Subject: Folding camera drone for next season

Hello,

We sell leisure electronics under our own brand and have them made under contract. We would like a folding camera quadcopter for people who have never flown one. It should go along in a day bag, hold its height by itself and show a live 720p picture on the owner's phone over Wi-Fi. We expect to sell 100,000 a year.

Ready to fly, with its propellers turning, it may take up 410 x 410 mm and stand 90 mm high. Packed, with nothing taken off, it must fit a pocket 220 mm square and 90 mm deep. Folding takes no tools. It must stay open in flight and stay folded in the bag. Keep it under 250 g, where the drone rules in most of our markets are lightest.

The box will state 3.7 V, 18 W in hover and 0.14 hours of flight per charge, a little over eight minutes. Owners will carry spare batteries, so a battery must change by hand in seconds. It is charged outside the craft.

It flies with a 2.4 GHz handset, whose stop button must cut all the rotors at once. People will use it indoors, and outdoors in a light wind, and will land it on lawns, so leave at least 15 mm under the body. A propeller caught in the grass must not burn out its drive. At dusk the craft should be easy to find from the front and from below.

Before take-off the owner should be able to aim the camera anywhere from level to 40° down.

Our repair desk will change propellers and worn drive parts, and must be able to do so without opening the body.

Please tell us how you would build it.

**Design reasoning**

## What eight minutes ask of the rotors

A 3.7 V, 0.9 Ah lithium cell holds 3.33 Wh. At 18 W, 0.14 h takes 2.52 Wh, or 76 % of it. I aim at 165 g, but the pieces as now drawn add up to about 188 g, so I size the drives for 188 g. Each rotor then carries 0.188 × 9.81 / 4 = 0.46 N in hover.

The ideal hover power of a rotor is T^1.5 / √(2ρA). A 162 mm propeller needs 1.41 W, so four need 5.6 W. With propellers at 60 %, gears at 90 % and motors at 70 %, that becomes 15 W at the battery. Video and logic add 0.45 A × 3.7 V = 1.7 W.

The obvious alternative is a small propeller straight on each motor. At 75 mm the ideal power rises to 12.2 W, which is 68 % of the whole allowance before any loss. So the rotors are large, slow and geared.

## Packing four 162 mm propellers

The rotor axes stand at x ±105 and y ±103 mm. Neighbouring discs clear each other by 206 − 162 = 44 mm. Open, that makes 372 x 368 mm, so the arms must fold.

Pivots on the body's flanks, 36 mm from the centreline, would be simplest. The arms would then be at least 105 − 36 = 69 mm long. Folded toward the waist, front and rear pods would collide: with pivots at y ±72.1 and 32 mm pods, there is room for arms of only about 57 mm. I therefore carry the pivots outward on four fixed stubs, to x ±59.2. The arms shrink to 55.2 mm and swing 137°. Folded pods stand 4.7 mm apart, and they pass each other by 1.9 mm on the way.

The stowed propellers lie parallel, 35° from the body's length. On each side their centrelines are 21 mm apart, which limits the chord; it is 19.4 mm at its widest. The owner has to turn the blades by hand before folding, which is the price of one-piece propellers.

## Gearing and thrust

Each pod has an 8.5 x 20 mm coreless motor. A 9-tooth pinion drives a 68-tooth wheel at module 0.3: ratio 7.56, centres 11.55 mm. Module 0.5 with the same teeth would need a 34 mm wheel, wider than the pod.

I expect 4,050 rpm in hover. The torque needed is 1.41 W / 0.6 / 424 rad/s = 5.5 mN·m. The motor's lasting 0.9 mN·m gives 0.9 × 7.56 × 0.9 = 6.1 mN·m; at its 2 A limit it gives 8.5. The lasting torque is only a tenth above an assumed need, so motor heat in hover must be measured. At 5,000 rpm on a charged cell, thrust is (5,000/4,050)² = 1.5 times the weight.

The tooth force is small, 1.25 mN·m / 1.35 mm = 0.93 N at the pinion, so I chose plastic teeth: PA6 on acetal. Their strength in a sudden block and their wear at 30,000 rpm must still be worked out. The 2 mm shaft is hardened 420 stainless and runs in two flanged bronze bushes, 13.3 mm between their middles. Lift passes from the shaft's head into the wheel's hub, and from there to the lower bush's flange. A knurl alone would not be safe to turn the wheel: the two are 0.09 mm tight, but their tolerances can use up 0.085 mm of that, and a wheel that slips in flight brings the craft down. So the shaft has a 2.2 mm square neck over its head, formed along with it, which sits in a square socket in the hub and turns the wheel by its shape. At the motor's limit each corner presses with 8.5 / (4 × 1.05) = 2 N. The knurl only has to keep the wheel centred.

## Arms that stay where they are put

An arm turns on a 6 mm post moulded with the lower shell. I could clamp the arm with the pivot screw and rely on friction, but ABS creeps under steady load and the grip would fade. The screw clamps the post instead, and leaves the arm 0.2 mm of play.

An acetal leaf under the arm's eye presses a 45° ridge into a groove at each end of the travel. I estimate that the arm lets go at 0.15 N·m, against 0.0085 N·m from the rotor. A hand at the rotor axis needs 0.15 / 0.0552 = 2.7 N. The leaf, always bent, relaxes too, so I need its hold after ageing. Grooves for folding to either hand let all four arm covers be the same.

## Camera, battery and board

The camera is aimed before take-off, so a tilt motor would be dead weight. Two O-rings of 1 mm cord are squeezed into 0.8 mm gaps beside the barrel. I estimate 5 mN·m of friction; the 4 g camera needs under 0.4 mN·m, even with all its mass 10 mm out. Its cable duct stops it at level and at 45°.

The battery slides 66 mm out of the tail. A 14 x 1.8 x 25 mm tongue on its lid latches behind the tail's wall, and one pinch both frees and draws the pack. At 6 N the tongue's root sees 6 × 25 / (14 × 1.8² / 6) = 20 MPa, about half of ABS's yield, but a sharp inner corner raises that at every battery change. It needs a radius, which isn't in the model yet. A key longer than the contacts stops a pack that is upside down.

The flight board carries the inertial sensor, a barometer under foam for height hold, the receiver and one switch per motor. It limits each motor to 2 A and switches a blocked one off after 0.2 s. The handset's stop zeroes all four switches.

## Shells and small parts at 100,000 a year

Thermoformed shells would be light, but they can't carry posts, rails and screw tubes. Injection-moulded ABS does all that in 1 mm walls, and the volume pays for the moulds. Shells, arms, covers, legs, button, caps, camera case and battery case are all ABS. The shells part at z = 37 mm, and their side openings run to that seam, so they need no slides. Only the legs' windows, the room under the latch and the propellers' screw holes need side cores.

Propellers are moulded in PP, which bends when it hits something, and lenses in clear PC. Gears and detent leaves are moulded too. Shafts are headed, knurled, hardened and ground. The board is etched FR4, populated and reflowed; foam pads are die cut.

Motors, bushes, cell, camera module, Wi-Fi board, lamps, power switch, connectors, O-rings and screws are bought.

## Leads through a moving arm

Two motor and two lamp wires, 0.8 mm thick, run round each pivot and out through a slot in the eye. A slack wave in the stub gives the 12 mm that folding draws. The camera's flat cable has a loop for its tilt. The leads of arms, nose lamps and Wi-Fi board plug into the flight board. The camera's cable goes to the Wi-Fi board, and the battery's plug is soldered under the flight board.

## Assembly and repair

Arms are built first, with bushes, motor, shaft and lamp. Then the lower shell takes Wi-Fi board, flight board, detent leaves, arms, camera and nose lenses. The leads are plugged in and the roof goes on: four pivot screws from above, six body screws from below. Propellers are fitted while the wheels are still bare to hold, then the caps, gear covers and legs. The battery slides in last.

For repairs, one cross screw frees a propeller. Two screws take off the gear cover, together with its leg, and bare the motor and gears. A motor's leads run on into the body, so a new motor is spliced to the old leads under this cover.

## Check against the brief

The model that follows still lacks two changes, the radius at the latch's root and the lighter pieces named below, and I can't release it until it has them.

- **Open size:** met, 372 x 368 x 79 mm.
- **Packed size:** met, about 194 x 194 x 79 mm with legs and propellers on, once the blades are set parallel.
- **Under 250 g:** met by calculation at 188 g; my own 165 g aim is not yet reached.
- **3.7 V:** met, one cell.
- **18 W and 0.14 h:** to be tested; both rest on the assumed efficiencies.
- **Folding without tools, staying open and folded:** no tools, met; the detent's hold is to be tested.
- **Battery change by hand, charging outside:** met, one pinch and a 66 mm slide; the latch's life waits for its radius, and the charger isn't drawn.
- **15 mm under the body:** met, 21.5 mm at the battery's lip.
- **Camera to 40° down:** met, 45°; the O-rings' hold in flight is to be tested.
- **720p picture, height hold, handset and stop:** provided for, to be tested.
- **Blocked propeller:** to be tested. Grass that only slows it can hold the motor at 2 A, above its lasting 1.5 A; a safe time for that must be worked out.
- **Indoor use:** open; the blades are unguarded and reach 34 m/s in hover, so they need guards or proof that they don't injure.
- **Seen at dusk:** two nose lamps and four under the arms; brightness to be tested.
- **Repair without opening the body:** met, though a new motor needs its two leads spliced.
- **100,000 a year:** moulding suits it, but cavities and cycle times for 400,000 arms are still to be planned.
- **Light wind:** missed as drawn, and the weakest point. I estimate full thrust at only 1.27 times the weight at 3.7 V, and a tenth less with warm motors. The pieces must shed 23 g to reach 165 g, which gives 1.27 × 188 / 165 = 1.45 times, or 1.3 warm, at some cost in stiffness; whether walls under 1 mm still fill in the mould and survive a hard landing must be checked. If gusts still carry it off on a nearly empty cell, it needs stronger motors, with plugs and a current limit above today's 2 A.

design.py (build123d, millimetres) builds the pieces and their assembly, and ends with product, the parts list, where each made piece names the folder of its shop programs. Its other words: bodies: what moves as one, the first standing still; joins: how the copies of a body hold; joints: a tree, each at 0 in the pose drawn; after: joints that move first; holds_by: the pair that keeps a setting, or hand, or load; flexible: thin and springy; stops: copies that meet at the end of a range; couples: gears, screws, belts and cables; followers: pushed along until they touch; cables: drawn only; order: each copy with the way it comes from, and how far; show: about six seconds of the product at work; comes_out: pulls right out; bends: pressed aside as the other moves; limbs: a latch, tab or flap that bends as part of its piece; yearly: how many are made in a year; spec: the ratings, loads, sizes and flows of such a product; drives: what moves each axis; balances: it walks, flies, swims or balances; tolerances: datums, sizes and fits that matter, by piece. Part 1 of 3:

FILE: design.py
"""Folding camera quadcopter: two body shells with four fixed stubs, four folding arms, geared rotors, a tilting camera and a slide-in battery."""

import math
from functools import cache

from build123d import *


# Heights count from the floor; the nose points to -y.
WALL = 1.0
SEAM = 37  # where the halves of body, stubs and arms meet
DRAFT, BODY_DRAFT, RIB_DRAFT, SHUT_OFF = 2, 1, 0.6, 3
SLOT = 1.0  # narrowest gap that the moulds form
LAP, LAP_PLAY = 1, 0.05  # at the body's seam the inner half of the lower wall rises into a rebate of the upper one
GATE_MARK = (1.4, 0.15)  # the dimples on stubs and arms: diameter, depth

# Axes
ROTOR_X, ROTOR_Y = 105, 103
ARM_ANGLE, ARM_LENGTH, FOLD = 34, 55.2, 137  # front and rear pods pass each other by 1.9
PIVOT_X = ROTOR_X - ARM_LENGTH * math.cos(math.radians(ARM_ANGLE))
PIVOT_Y = ROTOR_Y - ARM_LENGTH * math.sin(math.radians(ARM_ANGLE))
CORNERS = {"front left": (-1, -1), "front right": (1, -1), "rear left": (-1, 1), "rear right": (1, 1)}
BLADE_ANGLES = {"front left": 111, "front right": 122, "rear left": 72, "rear right": 116}

# Body: half of its plan at the seam, and the roof
NOSE, CHEEK, SHOULDER, WAIST = (19.6, -106.8), (34.4, -86.5), (36, -37.5), (29.5, -28)
HIP, TAIL_ROOT, TAIL = (28, 38.5), (16.6, 46.8), (16.6, 62.5)
CROWN_Y, CROWN_Z, ROOF_RADIUS = -15, 65, 420
DECK_HALF_NOSE, DECK_HALF_TAIL, FACET_ANGLE = 18.7, 16.6, 28
TAIL_ANGLE = 20
GROOVE_Y, GROOVE_X, GROOVE_DEPTH = -45.3, 17.8, 0.5
BUTTON_Y, BUTTON_D, BUTTON_NECK, BUTTON_GAP = -37.2, 11, 6.6, 0.7
BUTTON_TAB_Z, BUTTON_WALL, BUTTON_ROOT, BUTTON_PIN_Y, PLUNGER_D = 61.4, 1.1, -52.5, -55.5, 2.4
BELLY, BELLY_HALF, CHINE_ANGLE, CHIN_Y, CHIN_ANGLE = 22, 17.5, 28, -66, 13  # underside
FACE_Y, RAKE_Z, BROW_Z = -101, 47, 51.5  # the face stands back under the brow, and the cheeks rake down to it
RECESS_HALF, RECESS_Y = 16, -82  # camera recess
EYE_LENGTH, EYE_HEIGHT, EYE_LEAN, EYE_DEPTH = 12.6, 7.5, 1, 1.3  # nose lens in each cheek
ROOF_GATE_Y, ROOF_GATE_D = -11.5, 2.6  # the crown's dimple takes the shell's one gate and is wider than the others
STUB_MARKS = ((39.5, -67.5), (31, 48))
NOSE_SCREW, NOSE_JOINT = (24, -79), 45
VENT_WIDTH, VENT_LENGTH, VENT_PITCH = 1.6, 11, 3.6  # belly vents

# Stubs, measured from the pivot along the arm
STUB_R, STUB_SPREAD, STUB_LENGTH = 11.2, 2.9, 52
STUB_TOP, STUB_BOTTOM, STUB_CHAMFER = 48, 27.5, 1.7
MOUTH_TOP, MOUTH_BOTTOM, MOUTH_END = 43.9, 31.6, -26.8
BAND_AT, BAND_WIDTH, BAND_RISE = {-1: -8.3, 1: -14.8}, 4, 0.4
LUG_AT, LUG_LENGTH, LUG_THICK, LUG_DROP = -15.5, 4, 1.6, 5
STOP_PAD = [(1.5, 9.65), (6, 8), (6, 11), (1.5, 11)]  # doubles the wall that the open arm bears on
POST_D, POST_SEAT_D, POST_TOP, POST_CORE_D, PIVOT_PLAY = 6, 8, 44.6, 3.8, 0.2
PIVOT_SINK_D, PIVOT_SCREW_Z = 5.4, 45.8
PILLAR_AT = -21

# Fold detent: a leaf bridges the stub's floor and presses its ridge into a groove under the arm's eye
LEAF_FROM, LEAF_TO, LEAF_TOP, LEAF_THICK, LEAF_FOOT = -26.6, 6.6, 31.7, 1.3, 1
LEAF_WIDTH, LEAF_TAIL_WIDTH, LEAF_PLAY = 13, 11, 0.15
DETENT_R, DETENT_LENGTH, DETENT_CREST, DETENT_RAMP = 7.7, 2.4, 0.5, 45
DETENT_RISE, DETENT_PRELOAD = 0.7, 0.7  # 4 N in the groove and 10 N out of it: the arm lets go at 0.15 N m, against the rotor's 0.0085

# Tapping screws: diameter and length; pilot holes are 0.8 d
BODY_SCREW, SMALL_SCREW, HUB_SCREW = (2, 8), (1.4, 5), (1.2, 5)
PILOT, SCREW_PLAY, SCREW_FLOOR = 0.8, 0.3, 1.1
BODY_SINK_D, BODY_BOSS_D, SMALL_SINK_D, SMALL_BOSS_D = 4.3, 4, 3.1, 3.3

# Gearing
MODULE, PINION_TEETH, GEAR_TEETH, PRESSURE_ANGLE, SHIFT, DEDENDUM = 0.3, 9, 68, 20, 0.3, 1.4
PINION_THINNED, GEAR_THINNED = 0.02, 0.08  # together the backlash
RATIO = GEAR_TEETH / PINION_TEETH
MOTOR_AT = ARM_LENGTH - MODULE * (PINION_TEETH + GEAR_TEETH) / 2
PINION_Z, PINION_WIDTH, PINION_BORE = 27.1, 3, 0.99
GEAR_Z, GEAR_WIDTH, GEAR_WEB, GEAR_RIM_D = 27.6, 2.1, 1, 17.2
GEAR_HUB_D, GEAR_HUB_Z, GEAR_HOLE_D, GEAR_HOLES, GEAR_HOLE_R = 4.8, 27.5, 3.6, 5, 5.4
KNURL_D, PRESS = 2.1, 0.09  # the gear slides down the journal and is pressed only onto the knurl, whose crests sink into its bore
GEAR_BORE_BAND, KNURL_BAND = 0.05, 0.035  # plus or minus: the fit is tight over both bands
SEAT_PLAY, CRUSH = 0.06, 0.09  # the other push fits grip by ribs that crush, so that their hubs are hardly strained
# Under and over the size as drawn, for these bores with their ribs: they grip over the whole band
PINION_BAND, MOTOR_SEAT_BAND, CAP_BAND = (-0.03, 0.03), (-0.08, 0.04), (-0.06, 0.03)
CAP_SEAT_BAND = (-0.03, 0.06)  # the propeller's spigot under the cap

# Arm
ARM_TOP, ARM_BOTTOM, ARM_CHAMFER, ARM_WALL = 43.5, 32, 1.4, 1.1
EYE_R, EYE_FLOOR, WIRE_SLOT, WIRE_SLOT_END = 9.3, 1.8, 2.4, 2.4
ARM_ROOT, ARM_RELIEF, ARM_END = (4.5, 10.3), (8.5, 7.6), (45, 8.2)
POD_R, LOBE_R, POD_TOP, POD_EDGE, POD_BLEND = 16, 9.5, 47.5, 1.2, 0.8
ARM_MARK = 28
POD_BOTTOM, BOWL_CHAMFER, LOBE_CHAMFER = 25.4, 3.4, 1
COLLAR_D, COLLAR_TOP = 9.5, 52.5
CAGE_D, CAGE_TOP, WINDOW_WIDTH, WINDOW_SILL, WINDOW_R = 11.5, 53.2, 3.4, 48.4, 3.7
POD_VENTS, POD_VENT_SIZE = ((-5, 11), (0, 12), (5, 11)), (1.6, 4.2)
TOWER_D, TOWER_BOTTOM, SOCKET_BOTTOM, LEAD_SLOT = 6.2, 32.4, 35, (2, 6.7)
SOCKET_WINDOW, SOCKET_BRACE = 4.2, 3.3  # the wash comes in at the pod's vents and passes along the bare can
BOWL_VENT_LENGTH, BOWL_VENT_PITCH, BOWL_VENT_AT = 6, 3, (1.5, 7)  # where it leaves
CRADLE_TOP, CRADLE_PLAY = 34.4, 0.08  # ribs round the motor's front end keep the gears in mesh
ARM_SCREWS, LOBE_SCREW, POD_SCREW, REGISTER = (12, 25.8), 32.1, 68.5, 0.8
COVER_JOINT, COVER_GAP = 29, 0.2  # between arm cover and gear cover
ARM_LAMP_AT, ARM_LENS_D, ARM_LENS_FLANGE = 18.9, 6, 8
SPIGOT_D, SPIGOT_LENGTH, SPIGOT_FLAT, SPIGOT_PLAY = 13, 5, 5.9, 0.2
LEG_SEAT = POD_BOTTOM - SPIGOT_LENGTH
LEG_TOP_D, LEG_FOOT_D, LEG_WINDOW = 16, 12.6, (5.5, 3, 14)  # window: width, from, to

# Rotor
SHAFT_D, SHAFT_PLAY, SHAFT_TOP, SHAFT_HEAD = 2, 0.03, 59.5, (3.4, 0.6)
SHAFT_NECK, NECK_PLAY = (2.2, 1), 0.05  # a square neck over the head turns the gear by its shape: side, height
BUSH_D, BUSH_LENGTH, BUSH_FLANGE, END_PLAY = 4, 3, (5.2, 0.6), 0.4
HUB_Z = POD_TOP + BUSH_FLANGE[1]
GEAR_HUB_TOP = TOWER_BOTTOM - BUSH_FLANGE[1] - END_PLAY
HUB_D, HUB_HEAD_D, HUB_FLARE, HUB_TOP = 6.4, 10.2, (62, 65.5), 72.3
HUB_SCREW_Z, HUB_SCREW_SEAT, HUB_SINK_D = 55.3, 1.9, 2.6
FLAT_AT, FLAT_FROM, NOTCH_WIDTH = 0.65, 54, 1.6  # a flat drives the hub; opposite, its screw lies across a notch of the same depth
HUB_SCREW_X = FLAT_AT + HUB_SCREW[0] / 2
PIP_D, PIP_GAP = 2.4, 0.2  # backs the shaft while a propeller is pushed on
CAP_D, CAP_TOP, CAP_SEAT_D, CAP_SEAT = 11.2, 79, 8.8, 2
BLADE_R, BLADE_Z, BLADE_RISE, BLADE_CORNER, BLADE_EDGE, CAMBER = 81, 68.8, 1.6, 3.5, 0.7, 0.045
# radius, chord in plan, pitch angle, thickness
BLADE = ((1, 8.6, 22, 1.9), (9, 12.2, 21, 1.7), (17, 16.6, 19.5, 1.5), (25, 19.4, 18, 1.3), (33, 19.2, 16.5, 1.2), (41, 18.2, 15, 1.1),
         (49, 17, 14, 1), (57, 15.7, 13, 1), (65, 14.4, 12, 0.9), (73, 13, 11.5, 0.9), (BLADE_R, 11.6, 11, 0.8))

# Coreless motor 8.5 x 20, tail up
MOTOR_D, MOTOR_LENGTH, MOTOR_SHAFT_D, MOTOR_SHAFT_OUT, MOTOR_NOSE_D, MOTOR_FACE = 8.5, 20, 1, 5, 3, 31
MOTOR_TAIL = MOTOR_FACE + MOTOR_LENGTH

# 3 mm lamp
LAMP_D, LAMP_FLANGE, LAMP_HEIGHT, LAMP_LEADS, LAMP_PITCH = 3, (3.8, 1), 5.16, 4, 2.5
LAMP_SEAT = 5.2  # from a lens's outer face to the lamp's flange

# Camera
CAMERA_Y, CAMERA_TILT, BARREL_R, BARREL_HALF = -91, 45, 7.5, 15.2
SNOUT_D, SNOUT_LENGTH, TRUNNION_D, TRUNNION_END, O_RING_CORD = 10.5, 10.5, 4, 18.4, 1
DUCT_WIDTH, DUCT_HEIGHT, DUCT_LENGTH, DUCT_WALL, CAMERA_SCREW_X = 9, 3, 15, 1.1, 10
SENSOR_SIZE, SENSOR_DEPTH, OPTIC_D, OPTIC_LENGTH = 8.5, 3, 7, 7
WIFI_SIZE, WIFI_Y = (22, 26, 0.8), -47
PAD_SIZE = (16, 16, 1)
PEG_D, PEG_LENGTH = 1.6, 1.6

# Battery: one 902550 cell in a two-piece case
CELL = (25, 50, 9)
PACK_HALF, PACK_HEIGHT, PACK_FRONT, PACK_PLAY = 14.2, 13.7, -1.2, 0.25
PACK_NOSE, PACK_GRIP, GRIP_LIP = (1.5, 2.5), 11, (9, 1.5)  # lead-in: across, along; what stands out of the tail; lip: half width, height
PACK_REAR = TAIL[1] + PACK_GRIP
PACK_Z = BELLY + WALL + PACK_HEIGHT / 2
PACK_SCREWS = [(-9.3, 4.5), (9.3, 4.5), (0, 66.5)]
CELL_Y = 35.8
POLE_X, POLE_D, POLE_LENGTH, POWER_BLOCK, CONTACT_LEAD = 2, 1.5, 5, (8, 6, 5), 0.4
PLUG_DEPTH, PLUG_PLAY = 4, 0.15
KEY_SIZE, KEY_Z = (1.2, 5.6, 0.8), 1.6  # longer than the poles: a pack that is upside down stops before they touch
HOOKS_Y, HOOK_LENGTH, HOOK_REACH, HOOK_THICK, HOOK_RAMP = (2, 48), 8, 2, 1.2, 1.4
RAIL_X, RAIL_HEIGHT, RAIL_LEAD = 14.25, 3, (0.7, 3)  # lead-in: across, along
# The latch is a tongue on the pack's lid: one pinch of the grip frees it with about 4 N, and at 6 N it lies on the lid
LATCH_ROOT, LATCH_END, LATCH_WIDTH, LATCH_THICK, LATCH_HUMP = 47, 72, 14, 1.8, 7
LATCH_GAPS, LATCH_BED = (1.5, 2.5), 0.3  # under its root and its end; the bed's rise is draft
LATCH_BARB, LATCH_PLAY, LATCH_LIP = 0.8, 0.3, 1

# Flight board
BOARD_SIZE, BOARD_Y, BOARD_Z, BOARD_CORNER = (42, 58, 0.8), -15, 40, 2
BOARD_TOP = BOARD_Z + BOARD_SIZE[2]
BOARD_HOLES = [(sx * 18.2, BOARD_Y + sy * 26.2) for sx in (-1, 1) for sy in (-1, 1)]
SWITCH_SIZE, SWITCH_BODY, SWITCH_HEIGHT, SWITCH_BUTTON_D, SWITCH_TRAVEL, SWITCH_GAP = 6, 3.5, 9.5, 3.5, 0.25, 0.3
SWITCH_SPAN, SWITCH_PITCH, SWITCH_LEG = 9, 4.5, 0.7  # its terminals
BOARD_PROP_Y = -31.5  # a post under the board takes the thumb's force on the switch
PH_PITCH, PH_WIDTH, PH_HEIGHT, PH_MATED, PH_OFFSET = 2, 4.5, 6, 8, 0.55  # JST PH; its body stands off its row of pins
# sockets: poles, x, y, angle
SOCKETS = {"front left": (4, -17, -30, 90), "front right": (4, 17, -30, 270), "rear left": (4, -17, 0, 90), "rear right": (4, 17, 0, 270),
           "left lamp": (2, -10.5, -40, 0), "right lamp": (2, 10.5, -40, 0), "camera": (3, -17, -15, 90)}
BATTERY_PADS = [(sx * 2.4, PACK_FRONT - PLUG_DEPTH / 2) for sx in (1, -1)]  # plus, minus
AERIAL_PAD = (19, -15)
VOLTS, MOTOR_LIMIT = 3.7, 2  # the cell; the amperes to which the controller holds each motor
BAROMETER_AT, FOAM_SIZE = (0, -26.5), (6, 6, 4)


# ---------------------------------------------------------------- drafted features

def tan(degrees):
    return math.tan(math.radians(degrees))


def polar(r, degrees):
    return r * math.cos(math.radians(degrees)), r * math.sin(math.radians(degrees))


def both_sides(half):
    """An outline that is symmetric about the y axis, from its +x half."""
    return [*half, *((-x, y) for x, y in reversed(half))]


def along_arm(half):
    """An outline that is symmetric about the x axis, from its +y half."""
    return [*((x, -y) for x, y in half), *reversed(half)]


def oblong(x0, x1, y0, y1):
    return [(x0, y0), (x1, y0), (x1, y1), (x0, y1)]


def inset(outline, by):
    """An anticlockwise outline moved inward, its corners kept sharp."""
    moved = []
    for a, b, c in zip([outline[-1], *outline], outline, [*outline[1:], outline[0]]):
        m, n = (Vector(p[1] - q[1], q[0] - p[0]).normalized() for p, q in ((a, b), (b, c)))
        corner = Vector(b) + (m + n) * (by / (1 + m.dot(n)))
        moved.append((corner.X, corner.Y))
    return moved


def facet(*corners):
    return Face(Wire.make_polygon(corners))


def prism(outline, *levels):
    """An outline lofted through levels (z, inset), with plane walls."""
    rims = [[(x, y, z) for x, y in inset(outline, by)] for z, by in levels]
    walls = [facet(a[k - 1], a[k], b[k], b[k - 1]) for a, b in zip(rims, rims[1:]) for k in range(len(outline))]
    return Solid(Shell([facet(*rims[0]), *walls, facet(*rims[-1])]))


def drafted(outline, z0, z1, draft=DRAFT, by=0):
    """An outline extruded from z0 to z1; it narrows on the way, or widens if draft is negative."""
    return prism(outline, (z0, by), (z1, by + abs(z1 - z0) * tan(draft)))


def turned(rows, x=0, y=0):
    """A solid of revolution through rows (r, z) about an upright axis."""
    profile = facet(*((x + r, y, z) for r, z in [(0, rows[0][1]), *rows, (0, rows[-1][1])]))
    return Solid.revolve(profile, 360, Axis((x, y, 0), (0, 0, 1)))


def post(d, z0, z1, x=0, y=0, draft=RIB_DRAFT):
    """A round boss or core pin, d across at its tip z1, that widens toward its root z0."""
    return turned([(d / 2 + abs(z1 - z0) * tan(draft), z0), (d / 2, z1)], x, y)


def rib(x0, x1, y0, y1, z0, z1, draft=RIB_DRAFT):
    """A rib or steel blade with this plan at its tip z1, that widens toward its root z0."""
    return drafted(oblong(x0, x1, y0, y1), z1, z0, -draft)


def across_x(profile, half=60):
    """A (y, z) profile extruded to both sides."""
    return Solid.extrude(facet(*((-half, y, z) for y, z in profile)), (2 * half, 0, 0))


def crush_ribs(d, z0, z1, x=0, count=4, width=0.6):
    """Ribs without draft that grip a round part d across; it enters over their lead-in at z0."""
    grip, lead = (d - CRUSH) / 2, z0 + math.copysign(0.6, z1 - z0)
    blade = across_x([(grip, z1), (grip, lead), (grip + 0.35, z0), (grip + 0.6, z0), (grip + 0.6, z1)], width / 2)
    return [Location((x, 0, 0), 45 + 360 * k / count) * blade for k in range(count)]


def cove(r, z, size, x=0):
    """The blend at the foot of a round wall of radius r."""
    foot, top, middle = (x + r + size, 0, z), (x + r - 0.05, 0, z + size), (x + r + 0.3 * size, 0, z + 0.3 * size)
    back = [top, (x + r - 0.4, 0, z + size), (x + r - 0.4, 0, z - 0.3), (x + r + size, 0, z - 0.3), foot]
    profile = Wire([Edge.make_three_point_arc(foot, middle, top), *(Edge.make_line(a, b) for a, b in zip(back, back[1:]))])
    return Solid.revolve(Face(profile), 360, Axis((x, 0, 0), (0, 0, 1)))


def gate_mark(x, y, z, d=GATE_MARK[0]):
    return post(d, z + 1, z - GATE_MARK[1], x, y, 30)


def over_seam(rooms, height):
    """The rooms' outline at the seam, raised by height."""
    slabs = [Solid.extrude(face, (0, 0, height)) for room in rooms for face in room.faces().filter_by(Plane.XY) if abs(face.center().Z - SEAM) < 1e-4]
    return Part() + slabs


def plan_block(x0, x1, y0, y1):
    return rib(x0, x1, y0, y1, -CAP_TOP, CAP_TOP, 0)


def shell_levels(face, chamfer_size, by):
    """Levels of a half shell from the seam to its flat face, with a chamfered edge; by: depth under the skin."""
    way = math.copysign(1, face - SEAM)
    knee = abs(face - SEAM) - chamfer_size - 0.41 * by
    lean = by + knee * tan(DRAFT)
    return (SEAM, by), (SEAM + way * knee, lean), (face - way * by, lean + chamfer_size - 0.59 * by)


# ---------------------------------------------------------------- body shells

PLAN = both_sides([NOSE, CHEEK, SHOULDER, WAIST, HIP, TAIL_ROOT, TAIL])
CHEEK_ANGLE = math.degrees(math.atan2(CHEEK[1] - NOSE[1], CHEEK[0] - NOSE[0]))
JAW = (NOSE[0] + (FACE_Y - NOSE[1]) / tan(CHEEK_ANGLE), FACE_Y)
PLAN_RECESSED = both_sides([(RECESS_HALF, RECESS_Y), (RECESS_HALF, FACE_Y), JAW, CHEEK, SHOULDER, WAIST, HIP, TAIL_ROOT, TAIL])
PILLAR = tuple(p + d for p, d in zip((PIVOT_X, PIVOT_Y), polar(PILLAR_AT, ARM_ANGLE)))
PIVOTS = [(sx * PIVOT_X, sy * PIVOT_Y) for sx, sy in CORNERS.values()]
# x, y and the height at which the two shells' bosses meet
STUB_SCREWS = [(sx * PILLAR[0], sy * PILLAR[1], SEAM) for sx, sy in CORNERS.values()]
BODY_SCREWS = [*STUB_SCREWS, *((sx * NOSE_SCREW[0], NOSE_SCREW[1], NOSE_JOINT) for sx in (-1, 1))]


def arm_place(sx, sy):
    x, y = polar(1, ARM_ANGLE)
    return Location((sx * PIVOT_X, sy * PIVOT_Y, 0), math.degrees(math.atan2(sy * y, sx * x)))


def at_stub(shape, sx, sy):
    """A feature of the stub that folds toward its -y, placed at one corner."""
    return arm_place(sx, sy) * (shape if sx == sy else shape.mirror(Plane.XZ))


def at_stubs(shape):
    return [at_stub(shape, sx, sy) for sx, sy in CORNERS.values()]


def cheek_place(sx):
    """The middle of a cheek at floor level: x along it, -y outward."""
    return Location((sx * (JAW[0] + CHEEK[0]) / 2, (JAW[1] + CHEEK[1]) / 2, 0), sx * CHEEK_ANGLE)


def roof_height(y):
    return CROWN_Z - (y - CROWN_Y) ** 2 / (2 * ROOF_RADIUS)


@cache
def under_roof(by=0):
    """All that lies under the arched, faceted roof and the sloping tail; by: depth under the skin."""
    sections = []
    for y in (-115, -20, 75):
        half = DECK_HALF_TAIL + (DECK_HALF_NOSE - DECK_HALF_TAIL) * (TAIL_ROOT[1] - y) / (TAIL_ROOT[1] - NOSE[1]) - by / 4
        top = roof_height(y) - by
        sections.append(Wire.make_polygon([(x, y, z) for x, z in both_sides([(45, 20), (45, top - (45 - half) * tan(FACET_ANGLE)), (half, top)])]))
    crease = roof_height(TAIL_ROOT[1]) - 1.06 * by
    slope = [(TAIL_ROOT[1] + run, crease - run * tan(TAIL_ANGLE)) for run in (-20, 40)]
    return Solid.make_loft(sections).cut(across_x([*slope, (slope[1][0], 80), (slope[0][0], 80)]))


def over_keel(by=0):
    """All that lies over the flat belly, its chines and the rising chin."""
    floor, half, knee = BELLY + by, BELLY_HALF - by / 4, CHIN_Y + by / 9
    section = both_sides([(half, floor), (45, floor + (45 - half) * tan(CHINE_ANGLE)), (45, 50)])
    hull = Solid.extrude(facet(*((x, -115, z) for x, z in section)), (0, 190, 0))
    return hull.cut(across_x([(knee + 10, floor - 10 * tan(CHIN_ANGLE)), (knee - 60, floor + 60 * tan(CHIN_ANGLE)), (knee - 60, 10), (knee + 10, 10)]))


def stub_form(*levels):
    """The round-ended, tapering stub through levels (z, inset)."""
    rims, faces = [], []
    for z, by in levels:
        x, y = polar(STUB_R - by, 90 - STUB_SPREAD)
        root = y + (x + STUB_LENGTH - by) * tan(STUB_SPREAD)
        rims.append([(x, y, z), (by - STUB_LENGTH, root, z), (by - STUB_LENGTH, -root, z), (x, -y, z)])
    for a, b in zip(rims, rims[1:]):
        faces += [Face.revolve(Edge.make_line(a[3], b[3]), 180 - 2 * STUB_SPREAD, Axis.Z), *(facet(a[k], a[k + 1], b[k + 1], b[k]) for k in range(3))]
    for rim, (z, by) in ((rims[0], levels[0]), (rims[-1], levels[-1])):
        faces.append(Face(Wire([Edge.make_three_point_arc(rim[3], (STUB_R - by, 0, z), rim[0]), *(Edge.make_line(p, q) for p, q in zip(rim, rim[1:]))])))
    return Solid(Shell(faces))


def stub_mouths(z, play):
    """The side openings in which the arms swing; their two ends are the stops."""
    return at_stubs(drafted([(ARM_ROOT[0], 16), (ARM_ROOT[0], 0), (MOUTH_END, 0), (MOUTH_END, -18), (16, -18), (16, 16)], SEAM, z, SHUT_OFF, -play))


def groove_band(width):
    """A strip along the cross groove of the roof."""
    run = (WAIST[0] - GROOVE_X, WAIST[1] - GROOVE_Y)
    line = both_sides([(GROOVE_X, GROOVE_Y), (GROOVE_X + 1.2 * run[0], GROOVE_Y + 1.2 * run[1])])
    near, far = inset(line, -width / 2), inset(line, width / 2)
    return [near[2], near[3], near[0], near[1], far[1], far[0], far[3], far[2]]


def upper_rooms(by):
    """The hollows of the upper shell, by under its skin."""
    body = drafted(PLAN_RECESSED, SEAM, 70, BODY_DRAFT, by) & under_roof(by)
    ahead = both_sides([(CHEEK[0], NOSE[1] - 2), (CHEEK[0], FACE_Y), (RECESS_HALF, FACE_Y), (RECESS_HALF, RECESS_Y)])
    recess = drafted(ahead, SEAM, 70, BODY_DRAFT) & drafted(PLAN, SEAM, 70, BODY_DRAFT, by) & under_roof(by)
    return [body, recess, *at_stubs(stub_form(*shell_levels(STUB_TOP, STUB_CHAMFER, by)))]


def body_lap(rebate=False):
    """The lip on the lower wall, or the rebate that takes it, along flanks, stubs and tail; the lenses and the camera take up the nose."""
    outer, inner, height = (WALL / 2, WALL + 0.2, LAP + 0.1) if rebate else (WALL / 2 + LAP_PLAY, WALL, LAP)
    stretch = plan_block(-ROTOR_X, ROTOR_X, RECESS_Y + 2 * WALL - rebate * 0.2, ROTOR_Y) - plan_block(-NOSE[0], NOSE[0], NOSE[1], CHIN_Y)
    return (over_seam(lower_rooms(outer), height) - over_seam(lower_rooms(inner), height)) & stretch


def saddles():
    return [Solid.make_cylinder(TRUNNION_D / 2 + 0.1, 4, Plane((sx * (RECESS_HALF - 1.5), CAMERA_Y, SEAM), z_dir=(sx, 0, 0))) for sx in (-1, 1)]


def duct_window(z):
    return drafted(oblong(-DUCT_WIDTH / 2 - 0.8, DUCT_WIDTH / 2 + 0.8, RECESS_Y - 2, RECESS_Y + 3), SEAM, z)


def upper_openings():
    """Notches that rise from the seam: stub mouths, camera opening, lens windows, saddles, the way of the battery's latch, and the duct's window, whose top is the tilt stop."""
    half = EYE_LENGTH / 2
    eye = Solid.extrude(facet(*((x, -2, z) for x, z in both_sides([(half, SEAM), (half - EYE_LEAN, SEAM + EYE_HEIGHT)]))), (0, 3.6, 0))
    duct_top = SEAM + polar(DUCT_LENGTH, CAMERA_TILT)[1] + polar(DUCT_HEIGHT / 2, CAMERA_TILT)[0] - 0.03
    brow = drafted(oblong(1.3 - NOSE[0], NOSE[0] - 1.3, NOSE[1] - 3, NOSE[1] + 3), SEAM, BROW_Z, SHUT_OFF)
    rake = across_x([(FACE_Y, SEAM), (NOSE[1] - 0.5, RAKE_Z), (NOSE[1] - 3, SEAM)], CHEEK[0])
    latch = rib(-LATCH_WIDTH / 2 - 1.5, LATCH_WIDTH / 2 + 1.5, TAIL[1] - 3, TAIL[1] + 3, SEAM, PACK_Z + LATCH_SILL, SHUT_OFF)
    return [*stub_mouths(MOUTH_TOP, 0.15), brow, rake, latch, duct_window(duct_top), *saddles(), *(cheek_place(sx) * eye for sx in (-1, 1))]


def keyhole(grow, end, z0, z1, draft=0):
    """The power button's outline at z1: a disc on a neck that runs forward to end."""
    return post(BUTTON_D + 2 * grow, z0, z1, 0, BUTTON_Y, draft).fuse(rib(-BUTTON_NECK / 2 - grow, BUTTON_NECK / 2 + grow, end, BUTTON_Y, z0, z1, draft))


def pivot_sinks():
    return [post(PIVOT_SINK_D, STUB_TOP + 1, PIVOT_SCREW_Z, x, y, DRAFT) for x, y in PIVOTS]


def make_upper_shell():
    with BuildPart() as shell:
        add(drafted(PLAN, SEAM, 70, BODY_DRAFT) & under_roof())
        add(at_stubs(stub_form(*shell_levels(STUB_TOP, STUB_CHAMFER, 0))))
        # a raised band across each stub
        knee, lean = shell_levels(STUB_TOP, STUB_CHAMFER, 0)[1]
        raised = stub_form((knee - 0.3, lean + 0.1), (knee + 0.7, lean + 0.14), (STUB_TOP + BAND_RISE, lean + STUB_CHAMFER - 0.2))
        for sx, sy in CORNERS.values():
            add(at_stub(raised & rib(BAND_AT[sy] - BAND_WIDTH / 2, BAND_AT[sy] + BAND_WIDTH / 2, -20, 20, SEAM, STUB_TOP + 1, DRAFT), sx, sy))
        add(upper_rooms(WALL), mode=Mode.SUBTRACT)
        add(upper_openings(), mode=Mode.SUBTRACT)
        add(body_lap(rebate=True), mode=Mode.SUBTRACT)
        add([gate_mark(0, ROOF_GATE_Y, roof_height(ROOF_GATE_Y), ROOF_GATE_D), *(gate_mark(sx * x, y, STUB_TOP) for x, y in STUB_MARKS for sx in (-1, 1))], mode=Mode.SUBTRACT)
        # the cross groove, backed by a shallow rib that keeps the wall even
        backing = drafted(groove_band(3 * WALL), 50, 70, 0) & upper_rooms(WALL / 2)[0]
        add(backing.cut(under_roof(WALL + GROOVE_DEPTH)))
        add(drafted(groove_band(SLOT), 50, 70, 0).cut(under_roof(GROOVE_DEPTH)), mode=Mode.SUBTRACT)
        # the power button's opening, and the pad and peg that carry its tab
        add(keyhole(BUTTON_GAP, GROOVE_Y, BUTTON_TAB_Z - 1, CROWN_Z + 1), mode=Mode.SUBTRACT)
        add(rib(-BUTTON_NECK / 2, BUTTON_NECK / 2, BUTTON_PIN_Y - 2.5, BUTTON_ROOT - 0.5, CROWN_Z, BUTTON_TAB_Z) & under_roof(WALL / 2))
        add(post(PEG_D, BUTTON_TAB_Z + 0.2, BUTTON_TAB_Z - PEG_LENGTH, 0, BUTTON_PIN_Y))
        # pivot bosses: a socket for the post below, a sink for the screw above
        for x, y in PIVOTS:
            add(post(POST_SEAT_D, STUB_TOP - WALL / 2, ARM_TOP + PIVOT_PLAY, x, y, DRAFT))
            add([post(POST_D + 0.1, ARM_TOP, POST_TOP, x, y, 12), post(BODY_SCREW[0] + SCREW_PLAY, POST_TOP - 1, STUB_TOP, x, y, 0)], mode=Mode.SUBTRACT)
        add(pivot_sinks(), mode=Mode.SUBTRACT)
        # bosses for the screws from below
        for x, y, z in BODY_SCREWS:
            in_stub = (x, y, z) in STUB_SCREWS
            add(post(BODY_BOSS_D, STUB_TOP - WALL / 2, z, x, y) if in_stub else post(BODY_BOSS_D, CROWN_Z, z, x, y) & under_roof(WALL / 2))
            add(post(PILOT * BODY_SCREW[0] - 0.15, z - 1, STUB_TOP - WALL - 0.5 if in_stub else z + 10.5, x, y, 0.5), mode=Mode.SUBTRACT)
    return shell.part


def button_hollow():
    return keyhole(-BUTTON_WALL - 0.05, GROOVE_Y + BUTTON_GAP + BUTTON_WALL + 0.1, BUTTON_TAB_Z - 2, CROWN_Z, BODY_DRAFT) & under_roof(BUTTON_WALL)


def make_power_button():
    """Flush with the roof, on a springy tab; its plunger reaches down to the switch."""
    under = BUTTON_TAB_Z - BUTTON_WALL
    with BuildPart() as button:
        add(keyhole(0, GROOVE_Y + BUTTON_GAP, under, CROWN_Z, BODY_DRAFT) & under_roof())
        with BuildSketch(Plane.XY.offset(under)):
            with Locations((0, BUTTON_PIN_Y - 3)):
                Rectangle(BUTTON_NECK - 0.4, GROOVE_Y + 1 - BUTTON_PIN_Y + 3, align=(Align.CENTER, Align.MIN))
            with Locations((0, BUTTON_PIN_Y)):
                Circle(PEG_D / 2 + 0.06, mode=Mode.SUBTRACT)
        extrude(amount=BUTTON_WALL)
        add(button_hollow(), mode=Mode.SUBTRACT)
        add(post(PLUNGER_D, roof_height(BUTTON_Y) - WALL / 2, BOARD_TOP + SWITCH_HEIGHT + SWITCH_GAP, 0, BUTTON_Y))
    return button.part


def lower_rooms(by):
    """The hollows of the lower shell, by under its skin."""
    body = drafted(PLAN_RECESSED, SEAM, BELLY - 2, BODY_DRAFT, by) & over_keel(by)
    return [body, *at_stubs(stub_form(*shell_levels(STUB_BOTTOM, STUB_CHAMFER, by)))]


def lower_openings():
    """Notches that fall from the seam: stub mouths, the battery's opening, saddles, and the ledge on which the camera's duct rests."""
    half = PACK_HALF + PACK_PLAY
    battery = rib(-half, half, TAIL[1] - 3, TAIL[1] + 3, SEAM + LAP, BELLY + WALL, SHUT_OFF)
    return [*stub_mouths(MOUTH_BOTTOM, 0.05), battery, duct_window(SEAM - DUCT_HEIGHT / 2), *saddles()]


def under_hook(y, lift=0):
    """All that lies under a battery hook; its rear half rises as a lead-in."""
    top, end = BELLY + WALL + PACK_HEIGHT + PACK_PLAY + lift, y + HOOK_LENGTH / 2
    return across_x([(y - HOOK_LENGTH, BELLY - 2), (y + HOOK_LENGTH, BELLY - 2), (y + HOOK_LENGTH, top + HOOK_RAMP), (end, top + HOOK_RAMP), (y, top), (y - HOOK_LENGTH, top)])


def bay_rail(y0, y1, thick):
    """A side guide for the pack, with a lead-in at its rear end."""
    outline = [(RAIL_X, y0), (RAIL_X + thick, y0), (RAIL_X + thick, y1), (RAIL_X + RAIL_LEAD[0], y1), (RAIL_X, y1 - RAIL_LEAD[1])]
    return drafted(outline, BELLY + WALL + RAIL_HEIGHT, BELLY + WALL / 2, -RIB_DRAFT)


def lower_sinks():
    """What is cored from below: screw sinks, the hollow pivot posts and the windows under the battery hooks."""
    half, top = PACK_HALF + PACK_PLAY, BELLY + WALL + PACK_HEIGHT + PACK_PLAY + HOOK_RAMP + 0.1
    hooks = [rib(half - HOOK_REACH - 0.3, half - 0.3, y - HOOK_LENGTH / 2 - 0.3, y + HOOK_LENGTH / 2 + 0.3, BELLY - 1, top, SHUT_OFF) & under_hook(y) for y in HOOKS_Y]
    hollow = turned([(POST_SEAT_D / 2 - WALL + 0.1, STUB_BOTTOM - 1), (POST_SEAT_D / 2 - WALL, ARM_BOTTOM - WALL - 0.6), (POST_CORE_D / 2, ARM_BOTTOM - 0.6), (POST_CORE_D / 2 - 0.1, SEAM + 1)])
    return [*(post(BODY_SINK_D, BELLY - 1, z - SCREW_FLOOR, x, y) for x, y, z in BODY_SCREWS), *(Pos(x, y) * hollow for x, y in PIVOTS),
            *hooks, *(hook.mirror(Plane.YZ) for hook in hooks)]


def make_lower_shell():
    floor, half = BELLY + WALL, PACK_HALF + PACK_PLAY
    with BuildPart() as shell:
        add(drafted(PLAN_RECESSED, SEAM, BELLY - 2, BODY_DRAFT) & over_keel())
        add(at_stubs(stub_form(*shell_levels(STUB_BOTTOM, STUB_CHAMFER, 0))))
        # a small lug under the open side of each stub
        lug_y = -STUB_R + LUG_AT * tan(STUB_SPREAD) + STUB_CHAMFER + 0.6
        add(at_stubs(rib(LUG_AT - LUG_LENGTH / 2, LUG_AT + LUG_LENGTH / 2, lug_y, lug_y + LUG_THICK, STUB_BOTTOM + 0.3, STUB_BOTTOM - LUG_DROP, DRAFT)))
        add(lower_rooms(WALL), mode=Mode.SUBTRACT)
        add(at_stubs(drafted(STOP_PAD, SEAM, STUB_BOTTOM, -RIB_DRAFT) & stub_form(*shell_levels(STUB_BOTTOM, STUB_CHAMFER, WALL / 2))))
        add(body_lap() - stub_mouths(MOUTH_TOP, 0.25))
        add(lower_openings(), mode=Mode.SUBTRACT)
        # pivot posts, each on a seat that carries the arm's eye
        for x, y in PIVOTS:
            lean = (POST_TOP - ARM_BOTTOM) * tan(0.5)
            add(turned([(POST_SEAT_D / 2 + 0.15, STUB_BOTTOM + WALL / 2), (POST_SEAT_D / 2, ARM_BOTTOM), (POST_D / 2, ARM_BOTTOM),
                        (POST_D / 2 - lean, POST_TOP - 0.4), (POST_D / 2 - lean - 0.4, POST_TOP)], x, y))
            add(post(PILOT * BODY_SCREW[0] - 0.15, POST_TOP + 1, SEAM, x, y, 0.5), mode=Mode.SUBTRACT)
        # screw tubes and the flight board's posts
        for x, y, z in BODY_SCREWS:
            in_stub = (x, y, z) in STUB_SCREWS
            tube = post(BODY_SINK_D + 2 * WALL, STUB_BOTTOM + WALL / 2 if in_stub else BELLY, z, x, y)
            add(tube if in_stub else tube & over_keel(WALL / 2))
            add(post(BODY_SCREW[0] + SCREW_PLAY, z - 2, z + 1, x, y, 0), mode=Mode.SUBTRACT)
        for x, y in BOARD_HOLES:
            add(post(SMALL_BOSS_D - 0.3, BELLY, BOARD_Z, x, y) & over_keel(WALL / 2))
            add(post(PILOT * SMALL_SCREW[0] - 0.1, BOARD_Z + 1, BOARD_Z - 6, x, y, 0.5), mode=Mode.SUBTRACT)
        add(post(PLUNGER_D, BELLY + WALL / 2, BOARD_Z, 0, BOARD_PROP_Y))
        # battery bay: rails from the mouth on, four hooks, and a bulkhead that steadies the plug and stops the pack
        hook_top = floor + PACK_HEIGHT + PACK_PLAY + HOOK_RAMP + HOOK_THICK
        bay = [bay_rail(HOOKS_Y[0], HOOKS_Y[1] - HOOK_LENGTH / 2 - 1, 1.2 * WALL), bay_rail(HOOKS_Y[1], TAIL[1] - WALL, 1.6 * WALL),
               *(rib(half - HOOK_REACH, half + WALL + 0.6, y - HOOK_LENGTH / 2, y + HOOK_LENGTH / 2, floor - 0.5, hook_top + 0.1) & under_hook(y, HOOK_THICK) for y in HOOKS_Y),
               rib(7.5, 7.5 + WALL, PACK_FRONT - 6, PACK_FRONT - 0.1, floor - 0.5, PACK_Z + 2.4)]
        add([*bay, *(piece.mirror(Plane.YZ) for piece in bay)])
        bulkhead, slot = PACK_FRONT - WALL - 0.2, POWER_BLOCK[0] / 2 + PLUG_PLAY
        add(rib(-8, 8, bulkhead - WALL, bulkhead, floor - 0.5, PACK_Z + POWER_BLOCK[2] / 2))
        add(rib(-slot, slot, PACK_FRONT - PLUG_DEPTH, PACK_FRONT, SEAM, PACK_Z - POWER_BLOCK[2] / 2 - 0.4, DRAFT), mode=Mode.SUBTRACT)
        add(lower_sinks(), mode=Mode.SUBTRACT)
        with BuildSketch(Plane.XY.offset(BELLY - 1)):
            with Locations((0, -20)), GridLocations(VENT_LENGTH + 4, VENT_PITCH, 2, 6):  # vents behind the Wi-Fi board
                SlotOverall(VENT_LENGTH, VENT_WIDTH)
        extrude(amount=WALL + 1.5, mode=Mode.SUBTRACT)
        # ribs to which the nose lenses are cemented
        for sx in (-1, 1):
            for x in (-4.4, 4.4):
                backing = cheek_place(sx) * rib(x - 0.45, x + 0.45, WALL / 2 + 0.3, 4.5, BELLY, SEAM + 5) & over_keel(WALL / 2)
                add(backing.cut(cheek_place(sx) * rib(x - 2, x + 2, -2, EYE_DEPTH + WALL, SEAM + 6, SEAM)))
    return shell.part


def detent_wedge(crest, base, r0, r1):
    """A radial wedge along +x, from its crest down to base."""
    foot = DETENT_CREST / 2 + (crest - base) / tan(DETENT_RAMP)
    return Pos((r0 + r1) / 2, 0) * across_x(both_sides([(foot, base), (DETENT_CREST / 2, crest)]), (r1 - r0) / 2)


def make_detent_spring():
    """Drawn unbent, its ridge into the arm by the preload. It drops over pivot post and screw tube, which take the side force, and stands on a foot at each end."""
    under = LEAF_TOP - LEAF_THICK
    with BuildPart() as leaf:
        with BuildSketch(Plane.XY.offset(under)):
            Polygon(*along_arm([(LEAF_FROM, LEAF_TAIL_WIDTH / 2), (-DETENT_R, LEAF_WIDTH / 2), (LEAF_TO, LEAF_WIDTH / 2)]), align=None)
            Circle(POST_SEAT_D / 2 + LEAF_PLAY, mode=Mode.SUBTRACT)
            with Locations((PILLAR_AT, 0)):
                SlotCenterToCenter(0.4, BODY_SINK_D + 2 * (WALL + LEAF_PLAY) + 0.1, mode=Mode.SUBTRACT)
        extrude(amount=LEAF_THICK)
        half = LEAF_TAIL_WIDTH / 2 - 0.1
        add([rib(x, x + LEAF_FOOT, -half, half, under, STUB_BOTTOM + WALL, 0) for x in (LEAF_FROM, LEAF_TO - LEAF_FOOT)])
        add(detent_wedge(ARM_BOTTOM + DETENT_RISE + DETENT_PRELOAD, LEAF_TOP, -DETENT_R - DETENT_LENGTH / 2, -DETENT_R + DETENT_LENGTH / 2))
    return leaf.part


def make_nose_lens():
    """Outer face on z = 0, looking down; y rises from the seam."""
    half, middle = EYE_LENGTH / 2 - 0.15, EYE_HEIGHT / 2
    with BuildPart() as lens:
        with BuildSketch():
            Polygon(*both_sides([(half, 0), (half - EYE_LEAN, EYE_HEIGHT - 0.15)]), align=None)
        extrude(amount=EYE_DEPTH)
        with BuildSketch(Plane.XY.offset(EYE_DEPTH)):
            Polygon(*both_sides([(half + 0.9, 0), (half + 0.9 - EYE_LEAN, EYE_HEIGHT + 0.9)]), align=None)
        extrude(amount=WALL)
        add(post(LAMP_D + 2 * WALL + 0.1, WALL + 0.5, LAMP_SEAT, 0, middle))
        with Locations((0, middle, LAMP_SEAT)):
            Hole(LAMP_D / 2 + 0.05, LAMP_HEIGHT - LAMP_FLANGE[1] + 0.05)
    return lens.part


# ---------------------------------------------------------------- arms

def arm_half_width(x):
    return ARM_ROOT[1] + (ARM_END[1] - ARM_ROOT[1]) * (x - ARM_ROOT[0]) / (ARM_END[0] - ARM_ROOT[0])


# x, and the height at which the arm's boss meets its cover
COVER_SCREWS = {**{x: SEAM - REGISTER for x in (*ARM_SCREWS, LOBE_SCREW)}, POD_SCREW: SEAM}
BEAM = along_arm([ARM_ROOT, ARM_END])
BEAM_RELIEVED = along_arm([(ARM_ROOT[0], ARM_RELIEF[1]), (ARM_RELIEF[0], arm_half_width(ARM_RELIEF[0])), ARM_END])


def drum(r, x, levels):
    return turned([(r - by, z) for z, by in levels], x)


def arm_rooms(by):
    pod = shell_levels(POD_TOP, 0.7 + 0.2 * by, by)
    return [prism(BEAM_RELIEVED, *shell_levels(ARM_TOP, ARM_CHAMFER, by)), drum(EYE_R, 0, shell_levels(ARM_TOP, 0.7, by)), drum(POD_R, ARM_LENGTH, pod), drum(LOBE_R, MOTOR_AT, pod)]


def wire_slot():
    """Round the back of the eye, so that the wires stay put while the arm swings."""
    return drafted(oblong(-EYE_R - 2, WIRE_SLOT_END, -EYE_R - 2, EYE_R + 2), SEAM, SEAM + WIRE_SLOT)


def cage_windows():
    window = drafted(oblong(2, CAGE_D, -WINDOW_WIDTH / 2, WINDOW_WIDTH / 2), CAGE_TOP + 0.5, WINDOW_SILL, SHUT_OFF)
    ring = post(CAGE_D + 1, CAGE_TOP + 1, POD_TOP).cut(post(2 * WINDOW_R, POD_TOP - 1, CAGE_TOP + 1, draft=SHUT_OFF))
    return [Location((MOTOR_AT, 0, 0), 90 * k) * (window & ring) for k in range(4)]


def motor_room():
    """The motor's socket with four crush ribs and a window in each side, the room for its leads over it, and their slot down into the arm."""
    r = (MOTOR_D + SEAT_PLAY) / 2
    bore = turned([(r + (MOTOR_TAIL - SOCKET_BOTTOM) * tan(RIB_DRAFT), SOCKET_BOTTOM - 0.1), (r, MOTOR_TAIL), (r - 0.3, MOTOR_TAIL), (r - 0.32, MOTOR_TAIL + SLOT)], MOTOR_AT)
    return [bore.cut(*crush_ribs(MOTOR_D, SOCKET_BOTTOM + 0.3, MOTOR_TAIL, MOTOR_AT, width=0.8)),
            rib(MOTOR_AT - LEAD_SLOT[1], MOTOR_AT - 3, -LEAD_SLOT[0] / 2, LEAD_SLOT[0] / 2, SOCKET_BOTTOM - 1, WINDOW_SILL),
            rib(MOTOR_AT - SOCKET_WINDOW / 2, MOTOR_AT + SOCKET_WINDOW / 2, -r - 2 * WALL, r + 2 * WALL, SOCKET_BOTTOM - 1, POD_TOP - ARM_WALL - 0.5)]


def bush_seats():
    """A ribbed seat at each end of the tower."""
    r, deep = (BUSH_D + SEAT_PLAY) / 2, BUSH_LENGTH - BUSH_FLANGE[1] + 0.2
    lower, upper = ([(r + 0.3, z), (r, z + way * 0.3), (r, z + way * deep), (r - 0.15, z + way * deep)] for z, way in ((TOWER_BOTTOM, 1), (POD_TOP, -1)))
    bore = turned([*lower, (r - 0.25, SEAM + 3), *reversed(upper)], ARM_LENGTH)
    return bore.cut(*crush_ribs(BUSH_D, TOWER_BOTTOM + 0.1, SEAM, ARM_LENGTH), *crush_ribs(BUSH_D, POD_TOP - 0.1, ARM_TOP, ARM_LENGTH))


def eye_bore(z):
    return post(POST_D + PIVOT_PLAY, SEAM, z)


def make_arm():
    ceiling = POD_TOP - WALL / 2
    with BuildPart() as arm:
        add([prism(BEAM_RELIEVED, *shell_levels(ARM_TOP, ARM_CHAMFER, 0)), drum(EYE_R, 0, shell_levels(ARM_TOP, 0.7, 0))])
        for r, x in ((POD_R, ARM_LENGTH), (LOBE_R, MOTOR_AT)):
            with BuildSketch(Plane.XZ) as profile:
                Polygon((x, SEAM), (x + r, SEAM), (x + r - (POD_TOP - SEAM) * tan(DRAFT), POD_TOP), (x, POD_TOP), align=None)
                fillet(profile.vertices().group_by(Axis.Y)[-1].sort_by(Axis.X)[-1], POD_EDGE)
            revolve(axis=Axis((x, 0, 0), (0, 0, 1)))
        # blends where the motor's lobe rises from the beam, and the cage from the pod
        deck = prism(BEAM_RELIEVED, *((z, shell_levels(ARM_TOP, ARM_CHAMFER, 0)[-1][1] + 0.1) for z in (SEAM, POD_TOP)))
        add(cove(LOBE_R - (ARM_TOP - SEAM) * tan(DRAFT), ARM_TOP, POD_BLEND, MOTOR_AT) & deck)
        add(cove(CAGE_D / 2, POD_TOP, POD_BLEND, MOTOR_AT))
        add(gate_mark(ARM_MARK, 0, ARM_TOP), mode=Mode.SUBTRACT)
        add(arm_rooms(ARM_WALL), mode=Mode.SUBTRACT)
        add(wire_slot(), mode=Mode.SUBTRACT)
        # hub of the eye
        add(post(POST_D + PIVOT_PLAY + 2 * WALL, ARM_TOP - WALL / 2, SEAM))
        add(eye_bore(ARM_TOP + 1), mode=Mode.SUBTRACT)
        # shaft collar and bearing tower; motor cage and socket; a web ties them to the pod's wall
        add([post(COLLAR_D - 0.3, ceiling, COLLAR_TOP, ARM_LENGTH, 0, DRAFT), post(TOWER_D, ceiling, TOWER_BOTTOM, ARM_LENGTH),
             post(CAGE_D - 0.4, ceiling, CAGE_TOP, MOTOR_AT, 0, DRAFT), post(MOTOR_D + 2 * WALL + 0.2, ceiling, SOCKET_BOTTOM, MOTOR_AT),
             rib(MOTOR_AT, POD_SCREW, -ARM_WALL / 2, ARM_WALL / 2, ceiling, ARM_TOP - 2)])
        # between its windows, a brace ties the socket to both sides of the beam
        brace = rib(MOTOR_AT - SOCKET_BRACE - ARM_WALL / 2, MOTOR_AT - SOCKET_BRACE + ARM_WALL / 2, -LOBE_R, LOBE_R, ceiling, SEAM + 2)
        add(brace & arm_rooms(WALL / 2)[3])
        add(motor_room(), mode=Mode.SUBTRACT)
        add(cage_windows(), mode=Mode.SUBTRACT)
        add(post(COLLAR_D - 2 * WALL - 0.5, COLLAR_TOP + 1, POD_TOP, ARM_LENGTH), mode=Mode.SUBTRACT)
        add(bush_seats(), mode=Mode.SUBTRACT)
        # webs stiffen the arm's root and bridge the covers' joint
        add([rib(x0, x1, -ARM_WALL / 2, ARM_WALL / 2, ARM_TOP - WALL / 2, SEAM + 0.2) for x0, x1 in ((POST_D / 2 + 0.5, ARM_SCREWS[0]), (ARM_SCREWS[1], LOBE_SCREW))])
        # screw bosses; three reach into the covers and locate them
        for x, z in COVER_SCREWS.items():
            top = POD_TOP if x == POD_SCREW else ARM_TOP
            add(post(SMALL_BOSS_D + (0.7 if x == POD_SCREW else 0), top - WALL / 2 - 0.3, z, x))
            add(post(PILOT * SMALL_SCREW[0] - 0.1, z - 1, top - WALL - 0.1, x, 0, 0.5), mode=Mode.SUBTRACT)
        with BuildSketch(Plane.XY.offset(POD_TOP + 1)):
            with Locations(*((ARM_LENGTH + x, side * y) for x, y in POD_VENTS for side in (-1, 1))):
                SlotOverall(POD_VENT_SIZE[1], POD_VENT_SIZE[0], rotation=90)
        extrude(amount=-WALL - 1.2, mode=Mode.SUBTRACT)
    return arm.part


def spigot(by, top):
    """The leg's spigot, with a flat that turns its windows to the sides."""
    return post(SPIGOT_D - 2 * by, top, LEG_SEAT) & rib(-SPIGOT_FLAT + by, SPIGOT_D, -SPIGOT_D, SPIGOT_D, top, LEG_SEAT)


def cover_stretch(x0, x1, draft=BODY_DRAFT):
    return drafted(oblong(x0, x1, -2 * POD_R, 2 * POD_R), SEAM, ARM_BOTTOM - 1, draft)


def beam_room(by):
    return prism(BEAM_RELIEVED, *shell_levels(ARM_BOTTOM, ARM_CHAMFER, by))


def eye_room(by):
    return drum(EYE_R, 0, ((SEAM, by), (ARM_BOTTOM + by * EYE_FLOOR, by + 0.15)))

def bowl_rooms(by):
    return [drum(POD_R, ARM_LENGTH, shell_levels(POD_BOTTOM, BOWL_CHAMFER, by)), drum(LOBE_R, MOTOR_AT, shell_levels(POD_BOTTOM, LOBE_CHAMFER, by)),
            post(2 * (SPIGOT_FLAT - by) - 0.1, POD_BOTTOM + 2, LEG_SEAT + by, MOTOR_AT + 0.1)]


def cover_sink(x):
    return post(SMALL_SINK_D, POD_BOTTOM - 1, COVER_SCREWS[x] - SCREW_FLOOR, x)


def cover_tube(x):
    return post(SMALL_SINK_D + 2 * WALL + 0.2, ARM_BOTTOM + WALL / 2, SEAM, x)


def cover_screw_way(x):
    """Sink, clearance hole and the seat of the arm's boss."""
    z = COVER_SCREWS[x]
    return [cover_sink(x), post(SMALL_SCREW[0] + SCREW_PLAY, z - 2, z + 1, x, 0, 0), post(SMALL_BOSS_D + 0.15, SEAM + 1, z, x, 0, 6)]


def make_arm_cover():
    """The lower half of eye and beam."""
    with BuildPart() as cover:
        add(prism(BEAM, *shell_levels(ARM_BOTTOM, ARM_CHAMFER, 0)) & cover_stretch(0, COVER_JOINT - COVER_GAP / 2))
        add(post(2 * (EYE_R - (SEAM - ARM_BOTTOM) * tan(DRAFT)), SEAM, ARM_BOTTOM, draft=DRAFT))
        add([beam_room(ARM_WALL), eye_room(ARM_WALL)], mode=Mode.SUBTRACT)
        # hub, screw tubes and the web between them
        add([post(POST_D + PIVOT_PLAY + 2 * WALL, ARM_BOTTOM + WALL / 2, SEAM), *(cover_tube(x) for x in ARM_SCREWS),
             rib(POST_D / 2 + 0.5, ARM_SCREWS[0], -WALL / 2, WALL / 2, ARM_BOTTOM + WALL / 2, SEAM - REGISTER)])
        add(turned([((POST_D + PIVOT_PLAY) / 2 + 0.3, ARM_BOTTOM), ((POST_D + PIVOT_PLAY) / 2, ARM_BOTTOM + 0.3), ((POST_D + PIVOT_PLAY) / 2 + 0.05, SEAM)]), mode=Mode.SUBTRACT)
        for x in ARM_SCREWS:
            add(cover_screw_way(x), mode=Mode.SUBTRACT)
        # grooves for the detent: open, and folded to either hand
        inner, outer = DETENT_R - DETENT_LENGTH / 2 - 0.5, EYE_R + 0.2
        pad = rib(inner - WALL, outer + 0.6, -1.8, 1.8, ARM_BOTTOM + WALL / 2, ARM_BOTTOM + ARM_WALL * EYE_FLOOR + 0.1)
        add([Rot(0, 0, 180 + side * FOLD) * pad for side in (-1, 1)])
        groove = detent_wedge(ARM_BOTTOM + DETENT_RISE, ARM_BOTTOM - 0.1, inner, outer)
        add([Rot(0, 0, 180 + side * FOLD) * groove for side in (-1, 0, 1)], mode=Mode.SUBTRACT)
        with Locations((ARM_LAMP_AT, 0, ARM_BOTTOM)):
            Cylinder(ARM_LENS_D / 2 + 0.1, 3 * WALL, mode=Mode.SUBTRACT)
    return cover.part


def make_gear_cover():
    """The bowl under motor and gears; it comes off by two screws while the arm stays on the body."""
    with BuildPart() as cover:
        add(prism(BEAM, *shell_levels(ARM_BOTTOM, ARM_CHAMFER, 0)) & cover_stretch(COVER_JOINT + COVER_GAP / 2, ARM_LENGTH))
        add(bowl_rooms(0)[:2])
        add(Pos(MOTOR_AT, 0) * spigot(0, POD_BOTTOM + 0.5))
        chamfer(cover.edges().group_by(Axis.Z)[0], 0.4)
        add([beam_room(ARM_WALL), *bowl_rooms(ARM_WALL)], mode=Mode.SUBTRACT)
        with BuildSketch(Plane.XY.offset(POD_BOTTOM)):
            with Locations((ARM_LENGTH + BOWL_VENT_AT[0], 0)), GridLocations(BOWL_VENT_PITCH, 2 * BOWL_VENT_AT[1], 4, 2):
                SlotOverall(BOWL_VENT_LENGTH, POD_VENT_SIZE[0], rotation=90)
        extrude(amount=ARM_WALL, mode=Mode.SUBTRACT)
        add(post(PIP_D, POD_BOTTOM + WALL / 2, GEAR_HUB_Z - SHAFT_HEAD[1] - PIP_GAP, ARM_LENGTH))
        # three ribs cradle the motor's front end, each with a lead-in
        near = MOTOR_D / 2 + CRADLE_PLAY
        outline = [(near, LEG_SEAT), (POD_R, LEG_SEAT), (POD_R, CRADLE_TOP), (near + 0.5, CRADLE_TOP), (near, CRADLE_TOP - 1)]
        blade = across_x(outline, WALL) & rib(-WALL / 2, WALL / 2, 0, 2 * POD_R, LEG_SEAT, CRADLE_TOP + 1)
        add([(Location((MOTOR_AT, 0, 0), angle) * blade) & (Part() + bowl_rooms(WALL / 2)) for angle in (0, 90, 180)])
        # a rib 0.2 under the motor's face stops it if it creeps down in its socket
        add(rib(MOTOR_AT - LOBE_R + 0.7, MOTOR_AT - 2.8, -WALL / 2, WALL / 2, POD_BOTTOM + WALL / 2 + 0.3, MOTOR_FACE - 0.2))
        add(rib(MOTOR_AT - SPIGOT_FLAT + 0.5, MOTOR_AT - 2.7, -0.55, 0.55, LEG_SEAT + 0.6, POD_BOTTOM + WALL))
        # the boss for the leg's screw, and the cover's own screw tubes
        add(post(SMALL_BOSS_D, LEG_SEAT + WALL / 2, POD_BOTTOM - 0.2, MOTOR_AT))
        add(leg_pilot(), mode=Mode.SUBTRACT)
        add([cover_tube(LOBE_SCREW), post(SMALL_SINK_D + 1.8, POD_BOTTOM, SEAM, POD_SCREW) & bowl_rooms(WALL / 2)[0]])
        for x in (LOBE_SCREW, POD_SCREW):
            add(cover_screw_way(x), mode=Mode.SUBTRACT)
    return cover.part


def leg_pilot():
    return post(PILOT * SMALL_SCREW[0] - 0.05, LEG_SEAT - 1, POD_BOTTOM, MOTOR_AT, 0, 0.5)


def make_arm_lens():
    """Outer face on z = 0; its flange is cemented to the cover's floor."""
    with BuildPart() as lens:
        with BuildSketch(Plane.XZ):
            tube = LAMP_D / 2 + WALL + 0.05
            Polygon((0, 0), (ARM_LENS_D / 2, 0), (ARM_LENS_D / 2, ARM_WALL), (ARM_LENS_FLANGE / 2, ARM_WALL), (ARM_LENS_FLANGE / 2, ARM_WALL + WALL),
                    (tube + 0.05, ARM_WALL + WALL), (tube, LAMP_SEAT), (0, LAMP_SEAT), align=None)
        revolve(axis=Axis.Z)
        with Locations((0, 0, LAMP_SEAT)):
            Hole(LAMP_D / 2 + 0.05, LAMP_HEIGHT - LAMP_FLANGE[1] + 0.05)
    return lens.part


def leg_room():
    foot = LEG_FOOT_D / 2 - 1.1 * WALL
    hollow = turned([(foot - 0.4, 1.1 * WALL), (foot + 0.1, 1.1 * WALL + 0.5), (SPIGOT_D / 2 - 0.1, LEG_SEAT)])
    return (hollow & rib(-SPIGOT_FLAT + 0.1, SPIGOT_D, -SPIGOT_D, SPIGOT_D, 0, LEG_SEAT, -RIB_DRAFT)).fuse(spigot(-SPIGOT_PLAY / 2, POD_BOTTOM))


def leg_sink():
    return post(SMALL_SINK_D, -1, LEG_SEAT - SCREW_FLOOR)


def leg_window(side, reach=LEG_TOP_D):
    width, low, high = LEG_WINDOW
    blade = rib(-width / 2, width / 2, low, high, reach, 3.5, BODY_DRAFT)
    return Rot(0, 0, 90 + 90 * side) * (Rot(90, 0, 0) * blade)
